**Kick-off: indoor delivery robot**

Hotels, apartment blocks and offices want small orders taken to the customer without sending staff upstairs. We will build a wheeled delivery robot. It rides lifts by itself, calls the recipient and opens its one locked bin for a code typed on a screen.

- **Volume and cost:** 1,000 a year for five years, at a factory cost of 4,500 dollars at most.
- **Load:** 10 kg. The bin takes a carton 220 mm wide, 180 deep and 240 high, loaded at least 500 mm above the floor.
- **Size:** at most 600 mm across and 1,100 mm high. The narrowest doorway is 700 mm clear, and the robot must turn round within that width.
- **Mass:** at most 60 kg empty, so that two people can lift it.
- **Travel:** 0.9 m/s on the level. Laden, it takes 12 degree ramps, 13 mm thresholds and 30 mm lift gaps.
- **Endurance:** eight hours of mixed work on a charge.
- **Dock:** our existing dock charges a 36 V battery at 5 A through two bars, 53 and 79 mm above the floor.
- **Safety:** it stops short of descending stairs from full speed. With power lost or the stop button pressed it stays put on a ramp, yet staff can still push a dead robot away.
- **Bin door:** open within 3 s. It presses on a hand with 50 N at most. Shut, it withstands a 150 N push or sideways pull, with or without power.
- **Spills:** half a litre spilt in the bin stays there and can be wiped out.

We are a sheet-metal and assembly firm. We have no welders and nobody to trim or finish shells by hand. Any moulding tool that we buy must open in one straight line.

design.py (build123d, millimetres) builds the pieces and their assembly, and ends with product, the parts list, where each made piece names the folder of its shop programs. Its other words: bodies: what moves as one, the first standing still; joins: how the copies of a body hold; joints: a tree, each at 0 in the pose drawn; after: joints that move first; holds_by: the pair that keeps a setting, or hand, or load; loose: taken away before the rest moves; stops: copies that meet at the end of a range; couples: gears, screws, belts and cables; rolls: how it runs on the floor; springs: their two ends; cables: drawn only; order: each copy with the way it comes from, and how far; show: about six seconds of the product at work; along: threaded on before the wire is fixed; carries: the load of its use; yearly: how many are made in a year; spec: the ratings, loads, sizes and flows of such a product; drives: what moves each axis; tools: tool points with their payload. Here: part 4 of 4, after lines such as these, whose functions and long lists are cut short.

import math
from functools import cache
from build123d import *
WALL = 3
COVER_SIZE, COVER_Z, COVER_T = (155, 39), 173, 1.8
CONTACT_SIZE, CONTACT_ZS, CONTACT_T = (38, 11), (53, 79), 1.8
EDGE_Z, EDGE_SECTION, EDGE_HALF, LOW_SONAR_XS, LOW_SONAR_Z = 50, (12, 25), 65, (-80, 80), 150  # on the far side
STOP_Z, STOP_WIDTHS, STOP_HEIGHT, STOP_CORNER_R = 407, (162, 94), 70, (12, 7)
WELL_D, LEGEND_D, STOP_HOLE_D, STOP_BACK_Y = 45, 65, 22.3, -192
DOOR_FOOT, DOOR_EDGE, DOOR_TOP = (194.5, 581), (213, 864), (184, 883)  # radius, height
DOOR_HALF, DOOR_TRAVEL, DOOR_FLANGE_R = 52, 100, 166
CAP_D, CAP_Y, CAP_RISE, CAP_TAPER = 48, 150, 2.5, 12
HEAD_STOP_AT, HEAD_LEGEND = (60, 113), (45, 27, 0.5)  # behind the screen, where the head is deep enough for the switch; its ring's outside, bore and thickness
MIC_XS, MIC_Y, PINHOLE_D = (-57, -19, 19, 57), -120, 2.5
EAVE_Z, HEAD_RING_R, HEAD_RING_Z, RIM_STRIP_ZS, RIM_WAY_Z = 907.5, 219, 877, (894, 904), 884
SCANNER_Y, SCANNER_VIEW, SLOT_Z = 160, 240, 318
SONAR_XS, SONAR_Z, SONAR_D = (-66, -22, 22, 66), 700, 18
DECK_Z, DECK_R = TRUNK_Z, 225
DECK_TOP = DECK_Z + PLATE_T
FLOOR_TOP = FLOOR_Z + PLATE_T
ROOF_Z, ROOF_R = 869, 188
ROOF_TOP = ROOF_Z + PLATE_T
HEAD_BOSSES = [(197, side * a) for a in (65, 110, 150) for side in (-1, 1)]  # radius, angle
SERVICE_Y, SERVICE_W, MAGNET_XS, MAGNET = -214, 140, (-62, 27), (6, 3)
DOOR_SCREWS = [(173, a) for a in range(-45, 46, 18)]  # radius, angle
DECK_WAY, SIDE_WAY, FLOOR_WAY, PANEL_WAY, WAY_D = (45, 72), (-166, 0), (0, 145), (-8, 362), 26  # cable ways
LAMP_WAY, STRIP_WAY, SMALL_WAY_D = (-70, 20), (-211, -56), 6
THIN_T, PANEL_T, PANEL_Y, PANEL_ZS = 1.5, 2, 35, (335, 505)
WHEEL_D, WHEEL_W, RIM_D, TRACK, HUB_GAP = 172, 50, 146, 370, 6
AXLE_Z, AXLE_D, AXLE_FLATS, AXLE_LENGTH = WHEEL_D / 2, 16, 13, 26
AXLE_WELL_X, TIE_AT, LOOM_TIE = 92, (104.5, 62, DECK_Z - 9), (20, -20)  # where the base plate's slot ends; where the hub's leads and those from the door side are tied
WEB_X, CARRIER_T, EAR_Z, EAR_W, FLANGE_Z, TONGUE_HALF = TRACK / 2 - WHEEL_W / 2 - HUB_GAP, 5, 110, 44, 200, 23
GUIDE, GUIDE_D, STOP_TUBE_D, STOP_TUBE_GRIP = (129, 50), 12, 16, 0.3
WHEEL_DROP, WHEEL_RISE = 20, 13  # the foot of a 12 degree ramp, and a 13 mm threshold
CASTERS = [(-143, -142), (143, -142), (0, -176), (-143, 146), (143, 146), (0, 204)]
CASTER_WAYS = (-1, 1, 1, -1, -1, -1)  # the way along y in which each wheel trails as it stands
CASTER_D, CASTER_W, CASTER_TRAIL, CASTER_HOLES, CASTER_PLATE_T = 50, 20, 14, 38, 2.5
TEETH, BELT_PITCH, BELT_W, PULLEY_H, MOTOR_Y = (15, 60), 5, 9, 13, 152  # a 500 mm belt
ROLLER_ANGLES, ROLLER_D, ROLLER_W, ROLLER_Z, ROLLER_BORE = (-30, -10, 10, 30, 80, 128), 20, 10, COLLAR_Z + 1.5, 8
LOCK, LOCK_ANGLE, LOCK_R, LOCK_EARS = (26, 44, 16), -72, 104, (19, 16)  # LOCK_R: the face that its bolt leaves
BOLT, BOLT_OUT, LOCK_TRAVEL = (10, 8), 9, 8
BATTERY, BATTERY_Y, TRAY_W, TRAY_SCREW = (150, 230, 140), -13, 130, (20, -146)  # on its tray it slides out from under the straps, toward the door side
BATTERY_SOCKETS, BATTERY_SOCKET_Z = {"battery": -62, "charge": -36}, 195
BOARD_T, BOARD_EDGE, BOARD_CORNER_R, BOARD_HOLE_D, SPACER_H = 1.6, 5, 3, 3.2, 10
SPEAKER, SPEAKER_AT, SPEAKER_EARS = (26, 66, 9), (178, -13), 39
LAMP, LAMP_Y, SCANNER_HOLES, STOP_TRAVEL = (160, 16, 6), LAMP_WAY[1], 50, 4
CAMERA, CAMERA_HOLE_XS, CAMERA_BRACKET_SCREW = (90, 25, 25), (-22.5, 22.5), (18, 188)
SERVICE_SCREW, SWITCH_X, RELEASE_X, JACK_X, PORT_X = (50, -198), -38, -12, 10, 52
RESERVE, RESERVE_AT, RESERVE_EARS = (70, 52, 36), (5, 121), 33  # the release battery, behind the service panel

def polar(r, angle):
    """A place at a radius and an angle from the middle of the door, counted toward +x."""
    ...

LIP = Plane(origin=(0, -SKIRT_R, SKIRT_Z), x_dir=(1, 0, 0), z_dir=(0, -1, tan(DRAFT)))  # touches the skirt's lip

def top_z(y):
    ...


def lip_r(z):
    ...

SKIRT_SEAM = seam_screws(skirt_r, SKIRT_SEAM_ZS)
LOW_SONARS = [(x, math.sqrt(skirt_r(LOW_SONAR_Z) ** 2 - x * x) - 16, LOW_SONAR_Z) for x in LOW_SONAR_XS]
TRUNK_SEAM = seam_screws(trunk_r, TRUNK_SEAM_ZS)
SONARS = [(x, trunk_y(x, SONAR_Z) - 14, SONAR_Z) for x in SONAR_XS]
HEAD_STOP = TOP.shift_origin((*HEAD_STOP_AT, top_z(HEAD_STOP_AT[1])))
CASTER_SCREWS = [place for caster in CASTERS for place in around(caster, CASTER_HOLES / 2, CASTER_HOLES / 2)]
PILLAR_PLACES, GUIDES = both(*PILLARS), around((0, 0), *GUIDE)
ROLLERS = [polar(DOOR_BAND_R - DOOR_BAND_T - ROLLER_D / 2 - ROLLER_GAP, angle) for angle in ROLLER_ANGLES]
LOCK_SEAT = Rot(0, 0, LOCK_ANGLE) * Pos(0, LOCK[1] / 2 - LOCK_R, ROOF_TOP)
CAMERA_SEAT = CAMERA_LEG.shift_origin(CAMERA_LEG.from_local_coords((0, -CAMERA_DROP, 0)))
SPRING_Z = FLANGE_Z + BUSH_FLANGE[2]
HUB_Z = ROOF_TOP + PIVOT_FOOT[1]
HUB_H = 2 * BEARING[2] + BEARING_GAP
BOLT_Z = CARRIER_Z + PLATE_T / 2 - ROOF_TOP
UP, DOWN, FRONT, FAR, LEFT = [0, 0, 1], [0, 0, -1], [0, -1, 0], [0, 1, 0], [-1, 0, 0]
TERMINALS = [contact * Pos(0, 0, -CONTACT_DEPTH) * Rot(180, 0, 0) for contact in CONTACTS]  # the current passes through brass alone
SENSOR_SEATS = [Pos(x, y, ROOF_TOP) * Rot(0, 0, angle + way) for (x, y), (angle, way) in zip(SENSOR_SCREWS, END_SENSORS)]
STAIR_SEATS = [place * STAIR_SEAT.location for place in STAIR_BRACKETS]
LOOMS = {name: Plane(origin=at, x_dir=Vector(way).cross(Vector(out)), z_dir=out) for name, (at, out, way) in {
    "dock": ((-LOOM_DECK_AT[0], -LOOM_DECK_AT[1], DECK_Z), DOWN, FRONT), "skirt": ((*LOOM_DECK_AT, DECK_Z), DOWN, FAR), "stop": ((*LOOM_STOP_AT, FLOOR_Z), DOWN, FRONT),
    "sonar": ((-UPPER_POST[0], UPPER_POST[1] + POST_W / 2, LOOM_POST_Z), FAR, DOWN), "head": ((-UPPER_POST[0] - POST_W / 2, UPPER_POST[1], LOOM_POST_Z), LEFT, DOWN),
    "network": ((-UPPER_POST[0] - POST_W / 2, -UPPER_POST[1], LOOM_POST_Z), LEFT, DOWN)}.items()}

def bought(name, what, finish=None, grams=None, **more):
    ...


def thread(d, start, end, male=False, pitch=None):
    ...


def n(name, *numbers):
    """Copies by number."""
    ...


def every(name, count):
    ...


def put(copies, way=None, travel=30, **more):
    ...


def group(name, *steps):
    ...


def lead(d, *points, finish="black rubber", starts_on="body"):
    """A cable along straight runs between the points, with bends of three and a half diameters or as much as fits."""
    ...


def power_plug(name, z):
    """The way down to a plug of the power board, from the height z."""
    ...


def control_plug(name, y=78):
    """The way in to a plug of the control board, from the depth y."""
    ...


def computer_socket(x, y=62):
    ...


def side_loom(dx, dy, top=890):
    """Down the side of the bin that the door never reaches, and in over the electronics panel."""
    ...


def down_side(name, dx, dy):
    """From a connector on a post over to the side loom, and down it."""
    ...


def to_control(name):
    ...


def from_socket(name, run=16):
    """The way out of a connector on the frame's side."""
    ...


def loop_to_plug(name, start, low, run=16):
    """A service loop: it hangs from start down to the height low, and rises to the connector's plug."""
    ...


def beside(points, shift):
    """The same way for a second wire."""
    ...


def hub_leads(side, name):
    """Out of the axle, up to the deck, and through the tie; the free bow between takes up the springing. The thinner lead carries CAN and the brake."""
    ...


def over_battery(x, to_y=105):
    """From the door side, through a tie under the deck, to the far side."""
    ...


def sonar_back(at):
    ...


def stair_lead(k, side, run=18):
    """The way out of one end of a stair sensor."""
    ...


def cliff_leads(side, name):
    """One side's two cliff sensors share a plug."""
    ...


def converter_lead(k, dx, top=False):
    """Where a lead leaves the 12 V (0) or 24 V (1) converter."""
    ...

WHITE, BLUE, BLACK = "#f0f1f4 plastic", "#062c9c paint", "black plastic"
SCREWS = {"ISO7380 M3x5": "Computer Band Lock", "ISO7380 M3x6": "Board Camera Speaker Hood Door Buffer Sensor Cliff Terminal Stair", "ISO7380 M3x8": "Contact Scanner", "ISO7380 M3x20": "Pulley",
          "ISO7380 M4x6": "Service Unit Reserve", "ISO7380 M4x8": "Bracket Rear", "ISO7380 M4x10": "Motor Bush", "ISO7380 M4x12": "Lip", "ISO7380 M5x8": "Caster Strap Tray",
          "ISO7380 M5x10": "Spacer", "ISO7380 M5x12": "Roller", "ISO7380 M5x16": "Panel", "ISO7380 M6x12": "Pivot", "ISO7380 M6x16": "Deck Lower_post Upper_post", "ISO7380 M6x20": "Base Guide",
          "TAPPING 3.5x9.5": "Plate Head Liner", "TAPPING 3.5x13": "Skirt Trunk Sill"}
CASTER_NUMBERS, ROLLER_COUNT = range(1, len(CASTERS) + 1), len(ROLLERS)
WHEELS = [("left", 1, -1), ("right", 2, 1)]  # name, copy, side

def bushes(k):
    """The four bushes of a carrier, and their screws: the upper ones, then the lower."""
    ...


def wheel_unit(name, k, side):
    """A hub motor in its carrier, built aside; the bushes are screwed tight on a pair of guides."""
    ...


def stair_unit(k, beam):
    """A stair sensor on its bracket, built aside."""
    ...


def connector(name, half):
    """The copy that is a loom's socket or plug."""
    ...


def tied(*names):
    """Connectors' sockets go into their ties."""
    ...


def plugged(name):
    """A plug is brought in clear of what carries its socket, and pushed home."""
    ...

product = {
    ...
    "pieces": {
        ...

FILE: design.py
        **bought("Stop nut", "panel nut M22 x 1", "nickel", 8, threads=[thread(22, (0, 0, 0), (0, 0, 4), pitch=1)]), **bought("Legend ring", "emergency stop legend ring 65 mm, adhesive", "#e2cc5a plastic", 1),
        **bought("Head legend", "emergency stop legend ring 45 mm, adhesive", "#e2cc5a plastic", 1),
        **bought("Main switch", "SWITCH rocker"), **bought("Release switch", "SWITCH rocker"), **bought("Charge jack", "JACK 5.5x2.1"), **bought("Jack nut", "ISO4035 M8x1"), **bought("Service port", "RJ45 keystone coupler", BLACK, 8),
        **bought("Grommet", "rubber grommet for a 26 mm hole in 3 mm", "black rubber", 3), **bought("Panel grommet", "rubber grommet for a 26 mm hole in 2 mm", "black rubber", 3),
        **bought("Cable bush", "rubber grommet, push-in, for a 6 mm hole", "black rubber", 0.2), **bought("Tie mount", "adhesive cable tie mount 19 x 19 with its tie", BLACK, 1.5),
        **bought("Board spacer", "hexagon spacer M3 x 10, male-female", "brass", 2, threads=[thread(3, (0, 0, 0), (0, 0, -5), True), thread(3, (0, 0, SPACER_H), (0, 0, 4))]),
        **bought("Terminal post", "hexagon spacer M3 x 10, male-female, 4 mm stud", "brass", 2, threads=[thread(3, (0, 0, 0), (0, 0, -4), True), thread(3, (0, 0, SPACER_H), (0, 0, 4))]),
        **bought("Contact lug", "crimp ring terminal M3, 1.5 mm2, tinned copper", "nickel", 0.6),
        **bought("Inner ring", "BEARING 6001"), **bought("Outer ring", "BEARING 6001"), **bought("Magnet", "MAGNET 6x3"),
        **{f"{use} nut": {"bought": size} for size, uses in (("CLINCH M3", "Board Speaker"), ("CLINCH M4", "Clinch Unit Bracket Reserve")) for use in uses.split()},
        **bought("Axle nut", "ISO10511 M16x1.5"), **bought("Set screw", "ISO4026 M4x5"),
        **{f"{use.replace('_', ' ')} screw": {"bought": size} for size, uses in SCREWS.items() for use in uses.split()},
    },
    "bodies": {
        "body": ["Base plate-1"],
        **{f"{name} carrier": [f"Wheel carrier-{k}", f"Hub stator-{k}", f"Hub brake-{k}", f"Axle nut-{k}", *[part for row in bushes(k) for parts in row for part in parts]] for name, k, _ in WHEELS},
        **{f"{name} hub": [f"Hub rotor-{k}", f"Brake disc-{k}", f"Tyre-{k}", *n("Hub bearing", 2 * k - 1, 2 * k)] for name, k, _ in WHEELS},
        **{f"fork {k}": [f"Caster fork-{k}"] for k in CASTER_NUMBERS}, **{f"caster {k}": [f"Caster wheel-{k}"] for k in CASTER_NUMBERS},
        "shutter": ["Door-1", "Door band-1", "Door carrier-1", "Door hub-1", "Door pulley-1", *every("Outer ring", 2), *every("Pulley screw", 4), *every("Door screw", len(DOOR_SCREWS))],
        "motor output": ["Motor shaft-1", "Motor pulley-1", "Set screw-1"],
        **{f"roller {k}": [f"Door roller-{k}"] for k in range(1, ROLLER_COUNT + 1)},
        "bolt": ["Lock bolt-1"],
        "button": ["Stop button-1"],
        "head button": ["Stop button-2"],
        "cover": ["Service cover-1", *every("Magnet", 2)],
    },
    "joins": [
        *[[f"{stop}-{k}", f"Guide-{k}", "press"] for stop in ("Bump stop", "Rebound stop") for k in range(1, 5)],
        *[[f"Clinch nut-{k}", "Bin floor-1" if k < 3 else "Bin roof-1", "press"] for k in range(1, 5)],
        *[[nut, "Electronics panel-1", "press"] for nut in every("Unit nut", 6) + every("Board nut", 4)],
        *[[nut, "Camera bracket-1", "press"] for nut in every("Bracket nut", 2)], *[[nut, "Crown plate-1", "press"] for nut in every("Speaker nut", 4)],
        *[[f"Bracket nut-{k}", f"Stair bracket-{(k - 1) // 2}", "press"] for k in range(3, 7)], *[[nut, "Service panel-1", "press"] for nut in every("Reserve nut", 2)],
        *[[ring, "Door hub-1", "press"] for ring in every("Outer ring", 2)],
        *[[f"Sonar-{k}", "Trunk rear-1" if k < 5 else "Skirt rear-1", "press"] for k in range(1, 7)],
        *[[magnet, "Service cover-1", "glue"] for magnet in every("Magnet", 2)],
        ["Cable bush-1", "Deck-1", "press"], ["Cable bush-2", "Bin roof-1", "press"], *[[part, "Service panel-1", "snap"] for part in ("Main switch-1", "Release switch-1", "Service port-1")],
        *[[f"Battery pad-{k}", f"Battery strap-{(k + 1) // 2}", "glue"] for k in range(1, 5)],
        *[[f"Tie mount-{k}", base, "glue"] for k, base in enumerate(["Deck-1"] * 6 + ["Bin floor-1", *n("Upper post", 2, 2, 1)], 1)],
        *[join for k, name in enumerate(LOOMS, 5) for join in ([connector(name, "socket"), f"Tie mount-{k}", "tie"], [connector(name, "plug"), connector(name, "socket"), "snap"])],
        ["Gutter seal-1", "Bin liner-1", "glue"], ["Track cover-1", "Bin liner-1", "rests"],
        ["Door band-1", "Door-1", "glue"], ["Legend ring-1", "Stop plate-1", "glue"], ["Band strip-1", "Light band-1", "glue"], ["Bin lamp-1", "Bin roof-1", "glue"],
        ["Door surround-1", "Trunk front-1", "glue"], ["Safety edge-1", "Skirt rear-1", "glue"],
        ["Antenna-1", "Crown plate-1", "glue"], *[[part, "Head cover-1", "glue"] for part in ("Screen-1", "Head legend-1", "Microphones-1", "Top cap-1", "Rim lens-1", "Rim strip-1", "Left vent mesh-1", "Right vent mesh-1")],
    ],

    "joints": [
        *[{"name": f"{name} springing", "type": "slide", "on": "body", "moves": f"{name} carrier", "at": [side * GUIDE[0], 0, FLANGE_Z], "axis": UP,
           "range": [-WHEEL_DROP, WHEEL_RISE]} for name, _, side in WHEELS],
        *[{"name": f"{name} wheel", "type": "hinge", "on": f"{name} carrier", "moves": f"{name} hub", "at": [side * TRACK / 2, 0, AXLE_Z], "axis": [-1, 0, 0]} for name, _, side in WHEELS],
        *[{"name": f"caster swivel {k}", "type": "hinge", "on": "body", "moves": f"fork {k}", "at": [x, y, 60], "axis": UP} for k, (x, y) in enumerate(CASTERS, 1)],
        *[{"name": f"caster wheel {k}", "type": "hinge", "on": f"fork {k}", "moves": f"caster {k}", "at": [x, y + way * CASTER_TRAIL, CASTER_D / 2], "axis": [-1, 0, 0]}
          for k, (x, y), way in zip(CASTER_NUMBERS, CASTERS, CASTER_WAYS)],
        {"name": "door", "type": "hinge", "on": "body", "moves": "shutter", "at": [0, 0, HUB_Z + HUB_H / 2], "axis": UP, "range": [0, DOOR_TRAVEL], "after": {"door lock": LOCK_TRAVEL}},
        {"name": "door lock", "type": "slide", "on": "body", "moves": "bolt", "at": [*polar(LOCK_R, LOCK_ANGLE), ROOF_TOP + BOLT_Z], "axis": [*polar(-1, LOCK_ANGLE), 0], "range": [0, LOCK_TRAVEL]},
        {"name": "door motor", "type": "hinge", "on": "body", "moves": "motor output", "at": [0, MOTOR_Y, ROOF_Z], "axis": UP},
        *[{"name": f"door roller {k}", "type": "hinge", "on": "body", "moves": f"roller {k}", "at": [x, y, ROLLER_Z + ROLLER_W / 2], "axis": UP} for k, (x, y) in enumerate(ROLLERS, 1)],
        {"name": "stop", "type": "slide", "on": "body", "moves": "button", "at": [0, STOP_BACK_Y, STOP_Z], "axis": FAR, "range": [0, STOP_TRAVEL]},
        {"name": "head stop", "type": "slide", "on": "body", "moves": "head button", "at": [*HEAD_STOP_AT, top_z(HEAD_STOP_AT[1])], "axis": list(-HEAD_STOP.z_dir), "range": [0, STOP_TRAVEL]},
        {"name": "service cover", "type": "slide", "on": "body", "moves": "cover", "at": [0, SERVICE_Y, COVER_Z], "axis": FRONT, "range": [0, 60], "loose": True,
         "holds_by": ["Magnet-1", "Service panel-1"]},
    ],
    "stops": [
        *[{"joint": f"{name} springing", "at": at, "between": [f"Guide bush-{2 * k + shift}", f"{stop}-{2 * k}"]}
          for name, k, _ in WHEELS for at, shift, stop in ((-WHEEL_DROP, 4, "Rebound stop"), (WHEEL_RISE, 0, "Bump stop"))],
        {"joint": "door", "at": 0, "between": ["Door carrier-1", "Door buffer-1"]}, {"joint": "door", "at": DOOR_TRAVEL, "between": ["Door carrier-1", "Door buffer-2"]},
        *[{"joint": "door lock", "at": at, "between": ["Lock bolt-1", "Door lock-1"]} for at in (0, LOCK_TRAVEL)],
        *[{"joint": name, "at": at, "between": [f"Stop button-{k}", f"Stop switch-{k}"]} for k, name in enumerate(("stop", "head stop"), 1) for at in (0, STOP_TRAVEL)],
    ],
    "couples": [{"follows": "door motor", "drive": "door", "between": ["Motor pulley-1", "Door pulley-1"], "belt": "Door belt-1"}],
    "springs": [{"copy": f"Wheel spring-{k}", "from": ["left carrier" if x < 0 else "right carrier", [x, y, SPRING_Z]], "to": ["body", [x, y, DECK_Z]]} for k, (x, y) in enumerate(GUIDES, 1)],
    "drives": [
        # Without current each brake holds 9 N m, 1.7 times the 5.4 that the laden robot asks on a 12 degree ramp. On the level it stops from 0.9 m/s
        # within 0.25 m; ramps are mapped and taken at 0.5 m/s, and going down it stops within 0.2 m. It backs at 0.15 m/s at most, and stops in 0.02 m
        *[{"joint": f"{name} wheel", "by": [f"Hub stator-{k}", f"Hub rotor-{k}"], "rated": 7, "peak": 18, "speed": 600, "brake": True} for name, k, _ in WHEELS],
        # 0.55 N m at 30 rpm, through 4:1. The worm keeps the door where it stands; at 40 N on its edge the torque limiter slips, so that a hand comes free with the power off
        {"joint": "door", "by": ["Door motor-1", "Motor shaft-1"], "rated": 2, "peak": 5, "speed": 45, "brake": False},
        # The bolt holds the shut door with or without power; the motor presses the door to its buffer, which frees the bolt, before the coil draws it
        {"joint": "door lock", "by": ["Door lock-1", "Lock bolt-1"], "rated": 3, "peak": 5, "speed": 80, "brake": False},
    ],
    "rolls": {"along": FAR, "wheels": [*[[f"{name} wheel", f"Tyre-{k}"] for name, k, _ in WHEELS], *[[f"caster wheel {k}", f"Caster wheel-{k}"] for k in CASTER_NUMBERS]]},
    "tools": [{"on": "Bin liner-1", "at": [0, -20, FLOOR_TOP + WALL], "payload_kg": 10}],
    "carries": [{"on": ["Bin liner-1"], "newtons": 100}],
    # Rails
    #   36 V: the battery, 24 Ah, 30 A fuse and shunt on the power board. The main switch shuts the pack's output.
    #   Charging, 5 A: dock contacts and jack have a 7.5 A fuse and diodes each, and feed the pack's own charge socket, so that neither makes the other
    #     or the robot live. A second shunt and gauge count what goes in. A charger in the jack holds the drives off.
    #   36 V drives: two 20 A DC relays in series, the second bridged by a precharge resistor, then a 15 A fuse to the driver inside each hub, 7.5 A each, 2.5 mm2.
    #     The controller closes them one after the other, reads the voltage behind each, and after a stop waits for a reset on the screen.
    #   36 V brakes: 0.25 A each, through the stop timer and a MOSFET. The release switch feeds them for pushing by hand, and holds the drives off.
    #   36 V reserve: the release battery, 1.5 Ah, with a 1 A fuse and two diodes in series, feeds the release switch alone. With a flat, tripped or
    #     missing pack or a blown fuse it frees the brakes for two hours in all.
    #   Stop: the contacts of both buttons are in series. The second ones tell the controller, which slows the drives at 1.6 m/s2, and hold the door bridge
    #     off; the first ones start a timer on the power board, which drops the brakes after 0.6 s, and then both relays. The head's button is wired by way
    #     of the control board and its safety cable. A flat battery, a blown fuse or the main switch sets the brakes at once.
    #   24 V, 4 A converter: control board, door motor (DRV8871, limited to 1.4 A; a gauge reads its current, and a rise reverses the door), end sensors,
    #     door lock (0.35 A; its switch reports the thrown bolt), band, rim and bin lights (a MOSFET each).
    #   12 V, 8 A converter: computer, router and screen.
    #   5 V: the control board's regulator for the upper sonars and the stair sensors, and the power board's for its gauges, the low sonars and the cliff
    #     sensors; the computer's USB for scanner and camera; the screen's for microphones and speakers.
    #   3.3 V, from the control board's 5 V: controller, CAN, RS485, the safety edge's loop and the door encoder.
    #   A round of work: computer, screen, router, scanner and camera 49 W at the pack; boards, relays, sensors and idle drivers 8; lights at a third 8;
    #     driving half the time 12, and 9 for the brakes. That is 86 W, and four fifths of the pack's 864 Wh last 8 hours.
    # Signals: hub encoders over CAN; low sonars and cliff sensors over RS485, and the safety edge, all by way of the power board; control board to computer
    #   by USB; computer, screen and router by Ethernet; upper sonars and stair sensors over RS485 to the control board, where each plug of that bus has a TVS array.
    # Each shell's wires hang in a loop and end in one plug on the frame, which is plugged in while the shell stands 260 off. The head's two plugs
    #   are on the left posts, in reach with the trunk off; one carries 12 V, the rim light and both speakers, the other Ethernet on two pairs and the head's stop button. They and the upper sonars' plug are coded apart.
    "cables": [
        *[lead(d, (x, BATTERY_Y + BATTERY[1] / 2 - 6, BATTERY_SOCKET_Z), (x, 150, BATTERY_SOCKET_Z), *power_plug(name, 125), finish="red rubber") for (name, x), d in zip(BATTERY_SOCKETS.items(), (7, 4))],
        *[cable for name, _, side in WHEELS for cable in hub_leads(side, name) + cliff_leads(side, name)],
        *[cable for k, (terminal, z, colour) in enumerate(zip(TERMINALS[::-1], CONTACT_ZS[::-1], ("red rubber", "black rubber"))) for cable in (
            lead(3, tuple((terminal * Pos(-12.5, 0, SPACER_H + 1.8)).position), (-40 - 6 * k, -227.5, z), (-40 - 6 * k, -224, 130 - 5 * k), (-77 - 4 * k, -221, 130 - 5 * k),
                 (-77 - 4 * k, -204, 228 - 5 * k), *beside(loop_to_plug("dock", (-110, -180, 228 - 3 * k), 125), (1.6 - 3.2 * k, 0, 1.6 - 3.2 * k)), finish=colour),
            lead(3, *beside(from_socket("dock", 26), (1.6 - 3.2 * k, 0, 0)), (-21 - 3.2 * k, -76 + 3.2 * k, TIE_AT[2]), over_battery(-21 - 3.2 * k)[1], *power_plug("dock", 235), finish=colour))],
        lead(4, (JACK_X, SERVICE_Y + 13, COVER_Z), (JACK_X, -165, COVER_Z), *over_battery(-17, 115), *power_plug("jack", 235)),
        lead(4, (SWITCH_X, SERVICE_Y + 17, COVER_Z), (SWITCH_X, -178, COVER_Z), (SWITCH_X, -178, 115), (SWITCH_X, -148, 115), (SWITCH_X, -148, BATTERY_SOCKET_Z),
             (SWITCH_X, BATTERY_Y - BATTERY[1] / 2 + 6, BATTERY_SOCKET_Z)),
        lead(3, (RELEASE_X, SERVICE_Y + 17, COVER_Z), (RELEASE_X, -175, COVER_Z), *over_battery(15.3), *power_plug("release", 235)),
        *[lead(2, (x, SERVICE_Y + THIN_T + RESERVE[2], RESERVE_AT[1]), (x, -155, RESERVE_AT[1]), *beside(over_battery(18.4, 100), (0, 0, rise)), *power_plug("reserve", 230 + rise), finish=colour)
          for x, rise, colour in ((RESERVE_AT[0] + 18, 1.1, "red rubber"), (RESERVE_AT[0] + 22, -1.1, "black rubber"))],
        lead(5, (PORT_X, SERVICE_Y + 24, COVER_Z), (PORT_X, -160, COVER_Z), *over_battery(22.6, 10), (45, 40, 243), (45, 66, 243), *computer_socket(45, 66), finish="grey rubber"),
        lead(3, (0, lip_r(EDGE_Z), EDGE_Z), (0, 238, EDGE_Z), (0, 238, 100), (0, 224, 190), (60, 214, 190), (LOW_SONAR_XS[1], 192, 175), (LOW_SONAR_XS[1], 186, LOW_SONAR_Z), sonar_back(LOW_SONARS[1])),
        lead(3, sonar_back(LOW_SONARS[0]), (LOW_SONAR_XS[0], 186, LOW_SONAR_Z), (LOW_SONAR_XS[0], 192, 185), (-60, 214, 196), (0, 222, 196), (60, 214, 196), (LOW_SONAR_XS[1] + 4, 192, 180),
             *beside([(LOW_SONAR_XS[1], 186, LOW_SONAR_Z), sonar_back(LOW_SONARS[1])], (4, 0, 0))),
        lead(4, *beside([sonar_back(LOW_SONARS[1]), (LOW_SONAR_XS[1], 182, LOW_SONAR_Z)], (2, 0, -4)), (104, 180, 160), (110, 190, 228), (135, 174, 228), *loop_to_plug("skirt", (156, 150, 228), 100)),
        lead(4, *from_socket("skirt", 20), (118, 96, 215), (70, 150, 170), *power_plug("skirt", 135)),
        *[lead(5, *power_plug(rail, 243)[::-1], (x, 75, 243), (x, 75, 335), *converter_lead(k, -18), finish="red rubber") for k, rail, x in ((0, "12 V", 41), (1, "24 V", 49))],
        lead(5, *power_plug("control", 243)[::-1], (-50, 75, 243), (-50, 75, 345), *control_plug("power board", 80), finish="grey rubber"),
        lead(5, *power_plug("safety", 236)[::-1], (-47, 66, 236), (-47, 66, 312), (-134, 84, 350), *control_plug("safety", 84), finish="grey rubber"),
        lead(4, (0, STOP_BACK_Y + 39.5, STOP_Z), *loop_to_plug("stop", (0, -130, STOP_Z), 305), finish="yellow rubber"),
        lead(4, *from_socket("stop", 20), (98, -60, 330), (98, 50, 305), (52, 68, 305), (52, 68, 235), *power_plug("stop", 235), finish="yellow rubber"),
        lead(4, (0, SCANNER_Y, DECK_TOP), (0, SCANNER_Y, 240), (-40, 73, 240), (-40, 73, DECK_TOP + 20), *computer_socket(-45, 45)),
        lead(3, (*STRIP_WAY, DECK_Z - 8), (*STRIP_WAY, 305), (-120, -10, 312), (-100, 72, 325), *control_plug("band")),
        lead(4, *converter_lead(1, 18)[::-1], (100, 85, 350), (-38, 85, 350), *control_plug("supply", 85), finish="red rubber"),
        lead(4, *converter_lead(0, 18)[::-1], (35, 66, 340), *computer_socket(27), finish="red rubber"),
        lead(4, *converter_lead(0, -27)[::-1], (PANEL_WAY[0], 56, PANEL_WAY[1] - 18), (PANEL_WAY[0] - 22, 70, PANEL_WAY[1]), (PANEL_WAY[0], 58, PANEL_WAY[1]), (PANEL_WAY[0], 16, PANEL_WAY[1]), (-45, 16, PANEL_WAY[1]), (-45, 16, 395), finish="red rubber"),
        lead(5, (-70, 20, 395), (-70, 20, 329), (-35, 68, 325), *computer_socket(-27, 68), finish="grey rubber"),
        lead(4, *control_plug("computer", 90)[::-1], (-70, 92, 340), (-9, 88, 325), *computer_socket(-9, 75)),
        lead(5, (-75, 30, 927), (-118, 30, 927), (-118, 30, 894), *loop_to_plug("head", (-201, 24, 894), 640)),
        lead(3, (-HEAD_RING_R - 1.5, 0, RIM_STRIP_ZS[0]), (-HEAD_RING_R - 5, 0, RIM_WAY_Z - 2), (-204, 0, RIM_WAY_Z - 2), *beside(loop_to_plug("head", (-202, 14, 860), 634), (0, 4, 0))),
        lead(5, (-75, 15, 925), (-118, 5, 925), (-118, -22, 895), *loop_to_plug("network", (-201, -24, 895), 640), finish="grey rubber"),
        lead(3, tuple((HEAD_STOP.location * Pos(-10, 0, -36)).position), (20, 95, 915), (-130, 40, 915), (-130, -28, 895), *beside(loop_to_plug("network", (-201, -24, 895), 634), (0, -4, 0)),
             finish="yellow rubber"),
        lead(4, *down_side("head", 4, 5), (-100, 70, 518), (30, 70, 518), (30 + 18, 56, 490), converter_lead(0, 18, True)[1], finish="red rubber"),
        lead(3, *down_side("head", -7.5, 1), *to_control("rim")),
        lead(5, *down_side("network", 5, -2)[:4], (-105, 20, 518), (-105, 20, 465), finish="grey rubber"),
        lead(3, *down_side("network", 5, -7), *to_control("stop"), finish="yellow rubber"),
        lead(2.5, *from_socket("head", 40), *side_loom(4, 5, 850)[:1], *side_loom(4, 5, 897)[:1], (-125, 5, 897), (-125, SPEAKER_AT[1], 912), (SPEAKER[0] / 2 - SPEAKER_AT[0], SPEAKER_AT[1], 910)),
        lead(2.5, *from_socket("head", 50), *side_loom(6, -1, 850)[:1], *side_loom(6, -1, 899)[:1], (-110, -1, 899), (-100, -30, 909), (100, -30, 909), (140, SPEAKER_AT[1], 910),
             (SPEAKER_AT[0] - SPEAKER[0] / 2, SPEAKER_AT[1], 910)),
        lead(3, (-22, CAP_Y, 910), (-100, 110, 910), (-105, 55, 910), (-120, 30, 893), *side_loom(-1, 7, 893)[:2], (-120, 5, 518), (-120, 20, 490), (-120, 20, 465)),
        lead(3, (*LAMP_WAY, ROOF_Z), (*LAMP_WAY, 886), *side_loom(1, -7, 886), *to_control("lamp")),
        lead(3, *[tuple((LOCK_SEAT * Pos(-LOCK[0] / 2 - out, 0, 10)).position) for out in (0, 14)], *side_loom(-1.5, -0.5, 889), *to_control("lock")),
        *[lead(3, tuple((seat * Pos(-6, 0, 2)).position), tuple((seat * Pos(-22, 0, 2)).position), bend, *side_loom(*place, 887), *to_control(name))
          for seat, bend, place, name in zip(SENSOR_SEATS, ((-142, -35, 887), (-60, 95, 879)), ((-5, -5), (-5, 5)), ("shut", "open"))],
        lead(5, (-109, MOTOR_Y, ROOF_Z - 18), (-130, MOTOR_Y, ROOF_Z - 18), (-130, MOTOR_Y, 790), (-6, 143, 640), (-6, 143, 500), *control_plug("door motor", 100)),
        lead(4, tuple(CAMERA_SEAT.from_local_coords((-CAMERA[0] / 2, 0, 8))), (64, 186, 785), (64, 165, 735), (5, 141, 640), (5, 141, 500), (9, 90, 380), *computer_socket(9, 75)),
        *[lead(3, *beside([sonar_back(a), (a[0], 168, SONAR_Z)], (3, 0, 0)), *beside([(b[0], 168, SONAR_Z), sonar_back(b)], (-3, 0, 0))) for a, b in zip(SONARS, SONARS[1:])],
        lead(4, *beside([sonar_back(SONARS[0]), (SONAR_XS[0], 164, SONAR_Z)], (-3, 0, 0)), *loop_to_plug("sonar", (-105, 155, SONAR_Z), 570)),
        lead(4, *from_socket("sonar", 22), (-138, 112, 792), (-95, 135, 720), (-3, 151, 620), (-3, 151, 490), *control_plug("sonar", 100)),
        lead(3, *stair_lead(1, -1), *stair_lead(0, 1)[::-1]), lead(3, *stair_lead(0, -1), *control_plug("stairs", 110)),
        lead(2.5, (0, -17, 923), (0, -60, 917), (0, MIC_Y + 7, 920)),
    ],
    "order": [
        put("Base plate-1"),
        *[put(n("Caster plate", k) + n("Caster fork", k) + n("Caster wheel", k), DOWN, 80) for k in CASTER_NUMBERS], put(every("Caster screw", len(CASTER_SCREWS)), DOWN, 12),
        put(every("Pillar", 6) + every("Guide", 4), UP), put(every("Guide washer", 4), DOWN, 10), put(every("Base screw", 6) + every("Guide screw", 4), DOWN, 20), put(every("Rebound stop", 4), UP, 200),
        *[group(f"strap {k}", put(f"Battery strap-{k}"), put(n("Battery pad", 2 * k - 1, 2 * k), DOWN, 150)) for k in (1, 2)], put("@strap 1", UP, 200), put("@strap 2", UP, 200),
        put(every("Strap screw", 4), UP, 14),
        *[step for wheel in WHEELS for step in (wheel_unit(*wheel), put(f"@{wheel[0]} wheel unit", UP, 280))],
        put(every("Bump stop", 4), UP, 70), put(every("Wheel spring", 4), UP, 80), put(every("Cliff sensor", 4), UP), put(every("Cliff screw", 8), UP, 10),
        put(every("Board spacer", 4), UP, 10), put("Power board-1", UP, 190), put(every("Board screw", 4), UP, 10),
        group("battery", put("Battery tray-1"), put("Battery-1", UP)), put("@battery", FRONT, 330), put(every("Tray screw", 2), UP, 14),
        group("service panel", put("Service panel-1"), put(["Main switch-1", "Release switch-1", "Charge jack-1", "Service port-1", *every("Reserve nut", 2)], FRONT), put("Jack nut-1", FAR),
              put("Release battery-1", FAR), put(every("Reserve screw", 2), FAR, 10)),
        put("@service panel", FRONT, 60), *[put(f"Service screw-{k}", path=[[0, 0, 30], [side * 100, 0, 0], [0, -80, 0]]) for k, side in ((1, -1), (2, 1))],
        group("band", put("Light band-1"), put("Band strip-1", in_place="wound")),
        group("deck", put("Deck-1"), put("@band", DOWN), put(every("Band screw", 4), DOWN, 10), put([*n("Grommet", 1, 2), "Cable bush-1"], UP, 12),
              put(every("Tie mount", 6), DOWN), *tied("dock", "skirt"), put("Scanner-1", UP), put(every("Scanner screw", 4), DOWN, 12), put(every("Lower post", 4), UP), put(every("Lower post screw", 4), DOWN, 20)),
        # With the wheels hanging, the springs stand 14 above the guides: the guides' screws reach, and draw the deck down onto the spigots. The base is open all round for wiring.
        put("@deck", UP, 60), put(n("Guide washer", 5, 6, 7, 8), UP, 10), put(n("Guide screw", 5, 6, 7, 8) + every("Deck screw", 6), UP, 20),
        put("Scanner hood-1", UP, 290), put(every("Hood screw", 4), UP, 10), put("Computer-1", UP, 290), put(every("Computer screw", 4), UP, 10),
        group("bin floor", put("Bin floor-1"), put(n("Clinch nut", 1, 2), FRONT, 10), put(n("Grommet", 3, 4), UP, 12), put(every("Roller pin", ROLLER_COUNT), UP),
              put(every("Roller washer", ROLLER_COUNT), DOWN, 10), put(every("Roller screw", ROLLER_COUNT), DOWN, 14), put(every("Upper post", 4), UP), put(every("Upper post screw", 4), DOWN, 20),
              put("Tie mount-7", DOWN), put("Tie mount-8", FAR), put(n("Tie mount", 9, 10), LEFT), *tied("stop", "sonar", "head", "network")),
        put("@bin floor", UP, 50), put(n("Lower post screw", 5, 6, 7, 8), UP, 20), put("Bin liner-1", UP, 340), put(every("Liner screw", 4), DOWN, 14), put("Gutter seal-1", FRONT, 70),
        put(every("Door roller", ROLLER_COUNT), UP, 15), *[put(f"Roller clip-{k}", [*polar(1, angle), 0], 12) for k, angle in enumerate(ROLLER_ANGLES, 1)], put("Track cover-1", UP, 35),
        group("bin roof", put("Bin roof-1"), put(n("Clinch nut", 3, 4), FRONT, 10), put(["Grommet-5", "Cable bush-2"], UP, 12), put("Door pivot-1", UP), put("Pivot screw-1", DOWN, 16),
              put(every("Crown spacer", 3), UP), put(every("Spacer screw", 3), DOWN, 14), put("Bin lamp-1", DOWN),
              group("camera", put("Camera bracket-1"), put(every("Bracket nut", 2), DOWN, 10), put("Depth camera-1", CAMERA_SEAT.z_dir), put(every("Camera screw", 2), -CAMERA_SEAT.z_dir, 10)),
              put(["Door motor-1", "Motor shaft-1"], DOWN, 60), put(every("Motor screw", 4), UP, 14), put("@camera", DOWN, 60), put(every("Bracket screw", 2), UP, 10),
              put(every("Door buffer", 2) + every("End sensor", 2), UP), put(["Door lock-1", "Lock bolt-1"], UP), put(every("Buffer screw", 2) + every("Sensor screw", 2) + every("Lock screw", 4), UP, 16)),
        put("@bin roof", UP, 130), put(n("Upper post screw", 5, 6, 7, 8), UP, 20),
        group("door hub", put("Door hub-1"), put(["Inner ring-1", "Outer ring-1"], DOWN, 15), put("Bearing spacer-1", UP, 20), put(["Inner ring-2", "Outer ring-2"], UP, 15),
              put("Door carrier-1", DOWN, 15), put("Door pulley-1", UP, 25), put(every("Pulley screw", 4), UP, 25)),
        put("@door hub", UP, 40), put("Pivot ring-1", UP, 10),
        group("belt", put("Motor pulley-1"), put("Door belt-1", in_place="threaded")), put("@belt", UP), put("Set screw-1", FAR, 12),  # the loop hangs slack round the small pulley
        group("door", put("Door-1"), put("Door band-1", FAR, 120)), put("@door", FRONT, 140), put(every("Door screw", len(DOOR_SCREWS)), UP, 10),
        group("crown", put("Crown plate-1"), put(every("Speaker nut", 4), DOWN, 10)),
        put("@crown", UP), put(["Pivot screw-2", *n("Spacer screw", 4, 5, 6)], UP, 16), put([*every("Speaker", 2), "Antenna-1"], UP), put(every("Speaker screw", 4), UP, 10),
        group("electronics", put("Electronics panel-1"), put(every("Unit nut", 4) + every("Board nut", 4), FRONT, 10), put([*n("Unit nut", 5, 6), "Panel grommet-1"], FAR, 12),
              put(n("Board spacer", 5, 6, 7, 8), FAR, 10), put("Router-1", FRONT), put(n("Unit screw", 5, 6), FRONT, 10), put("Control board-1", FAR),
              put(n("Board screw", 5, 6, 7, 8), FAR, 10), put(["Converter 12 V-1", "Converter 24 V-1"], FAR), put(every("Unit screw", 4), FAR, 10)),
        put("@electronics", FAR, 250), put(every("Panel screw", 4), FAR, 20),
        *[step for k, seat in enumerate(STAIR_SEATS, 1) for step in (stair_unit(k, Plane(seat).z_dir), put(f"@stair {k}", path=[[0, 0, -10], [0, 90, 0]]))], put(n("Bracket screw", 3, 4, 5, 6), UP, 10),
        group("head", put("Head cover-1"), put(["Screen-1", "Top cap-1"], UP, 40), put(["Microphones-1", "Left vent mesh-1", "Right vent mesh-1"], DOWN, 60), put("Rim lens-1", DOWN, 40),
              put("Rim strip-1", in_place="wound"), put(["Stop switch-2", "Stop button-2"], HEAD_STOP.z_dir, 80), put("Stop nut-2", -HEAD_STOP.z_dir, 50),
              put("Head legend-1", HEAD_STOP.z_dir)),
        put("@head", UP, 70), *[put(f"Head screw-{k}", path=[[0, 0, -60], [*polar(80, angle), 0]]) for k, (_, angle) in enumerate(HEAD_BOSSES, 1)],
        plugged("head"), plugged("network"),
        # The shells go on last and come off first: all their screws are driven from the far side.
        group("skirt", put("Skirt-1"), put(every("Charge contact", 2), LIP.z_dir), put("Contact carrier-1", -LIP.z_dir), put(every("Contact screw", 4) + every("Terminal post", 2), -LIP.z_dir, 15),
              put(every("Contact lug", 2), -LIP.z_dir, 12), put(every("Terminal screw", 2), -LIP.z_dir, 12)),
        group("skirt rear", put("Skirt rear-1"), put(n("Sonar", 5, 6), FRONT), put("Safety edge-1", FAR, 160)),
        plugged("dock"), put("@skirt", FRONT, 260), plugged("skirt"), put("@skirt rear", FAR, 260), put(every("Lip screw", 2), FAR, 30), put(every("Skirt screw", len(SKIRT_SEAM)), FAR, 90),
        group("trunk front", put("Trunk front-1"), put("Stop plate-1", FAR, 60), put(every("Plate screw", 4), FAR, 14), put(["Stop switch-1", "Stop button-1"], FRONT, 80),
              put("Stop nut-1", FAR, 50), put("Legend ring-1", FRONT), put("Door surround-1", FRONT, 120), put(every("Sill screw", 2), FAR, 16)),
        group("trunk rear", put("Trunk rear-1"), put(every("Sonar", 4), FRONT)),
        plugged("stop"), put("@trunk front", FRONT, 260), plugged("sonar"), put("@trunk rear", FAR, 260), put(every("Rear screw", 4), FAR, 35), put(every("Trunk screw", len(TRUNK_SEAM)), FAR, 90),
        group("service cover", put("Service cover-1"), put(every("Magnet", 2), FAR, 10)), put("@service cover", FRONT, 50),
    ],
    "show": [
        {"move": {"roll": -500}, "seconds": 1.4}, {"move": {"roll": 0}, "seconds": 1.4}, {"light": True, "seconds": 0.3},
        {"move": {"door lock": LOCK_TRAVEL}, "seconds": 0.1}, {"move": {"door": DOOR_TRAVEL}, "seconds": 2.2}, {"move": {"door": 0}, "seconds": 2.2}, {"move": {"door lock": 0}, "seconds": 0.1},
        {"move": {"roll": 600}, "seconds": 1.4},
    ],
    "spec": {"size": [500, 512, 968], "grams": 47000, "volts": 36, "run_hours": 8,
             "loads": [{"on": "Door-1", "newtons": 150, "way": FAR, "at": [0, -DOOR_FOOT[0], DOOR_FOOT[1] + 10]},  # a guest pushes the shut door
                       {"on": "Door-1", "newtons": 150, "way": [1, 0, 0], "at": [0, -DOOR_EDGE[0], DOOR_EDGE[1] - 10]}]},  # or tries to slide it open
}
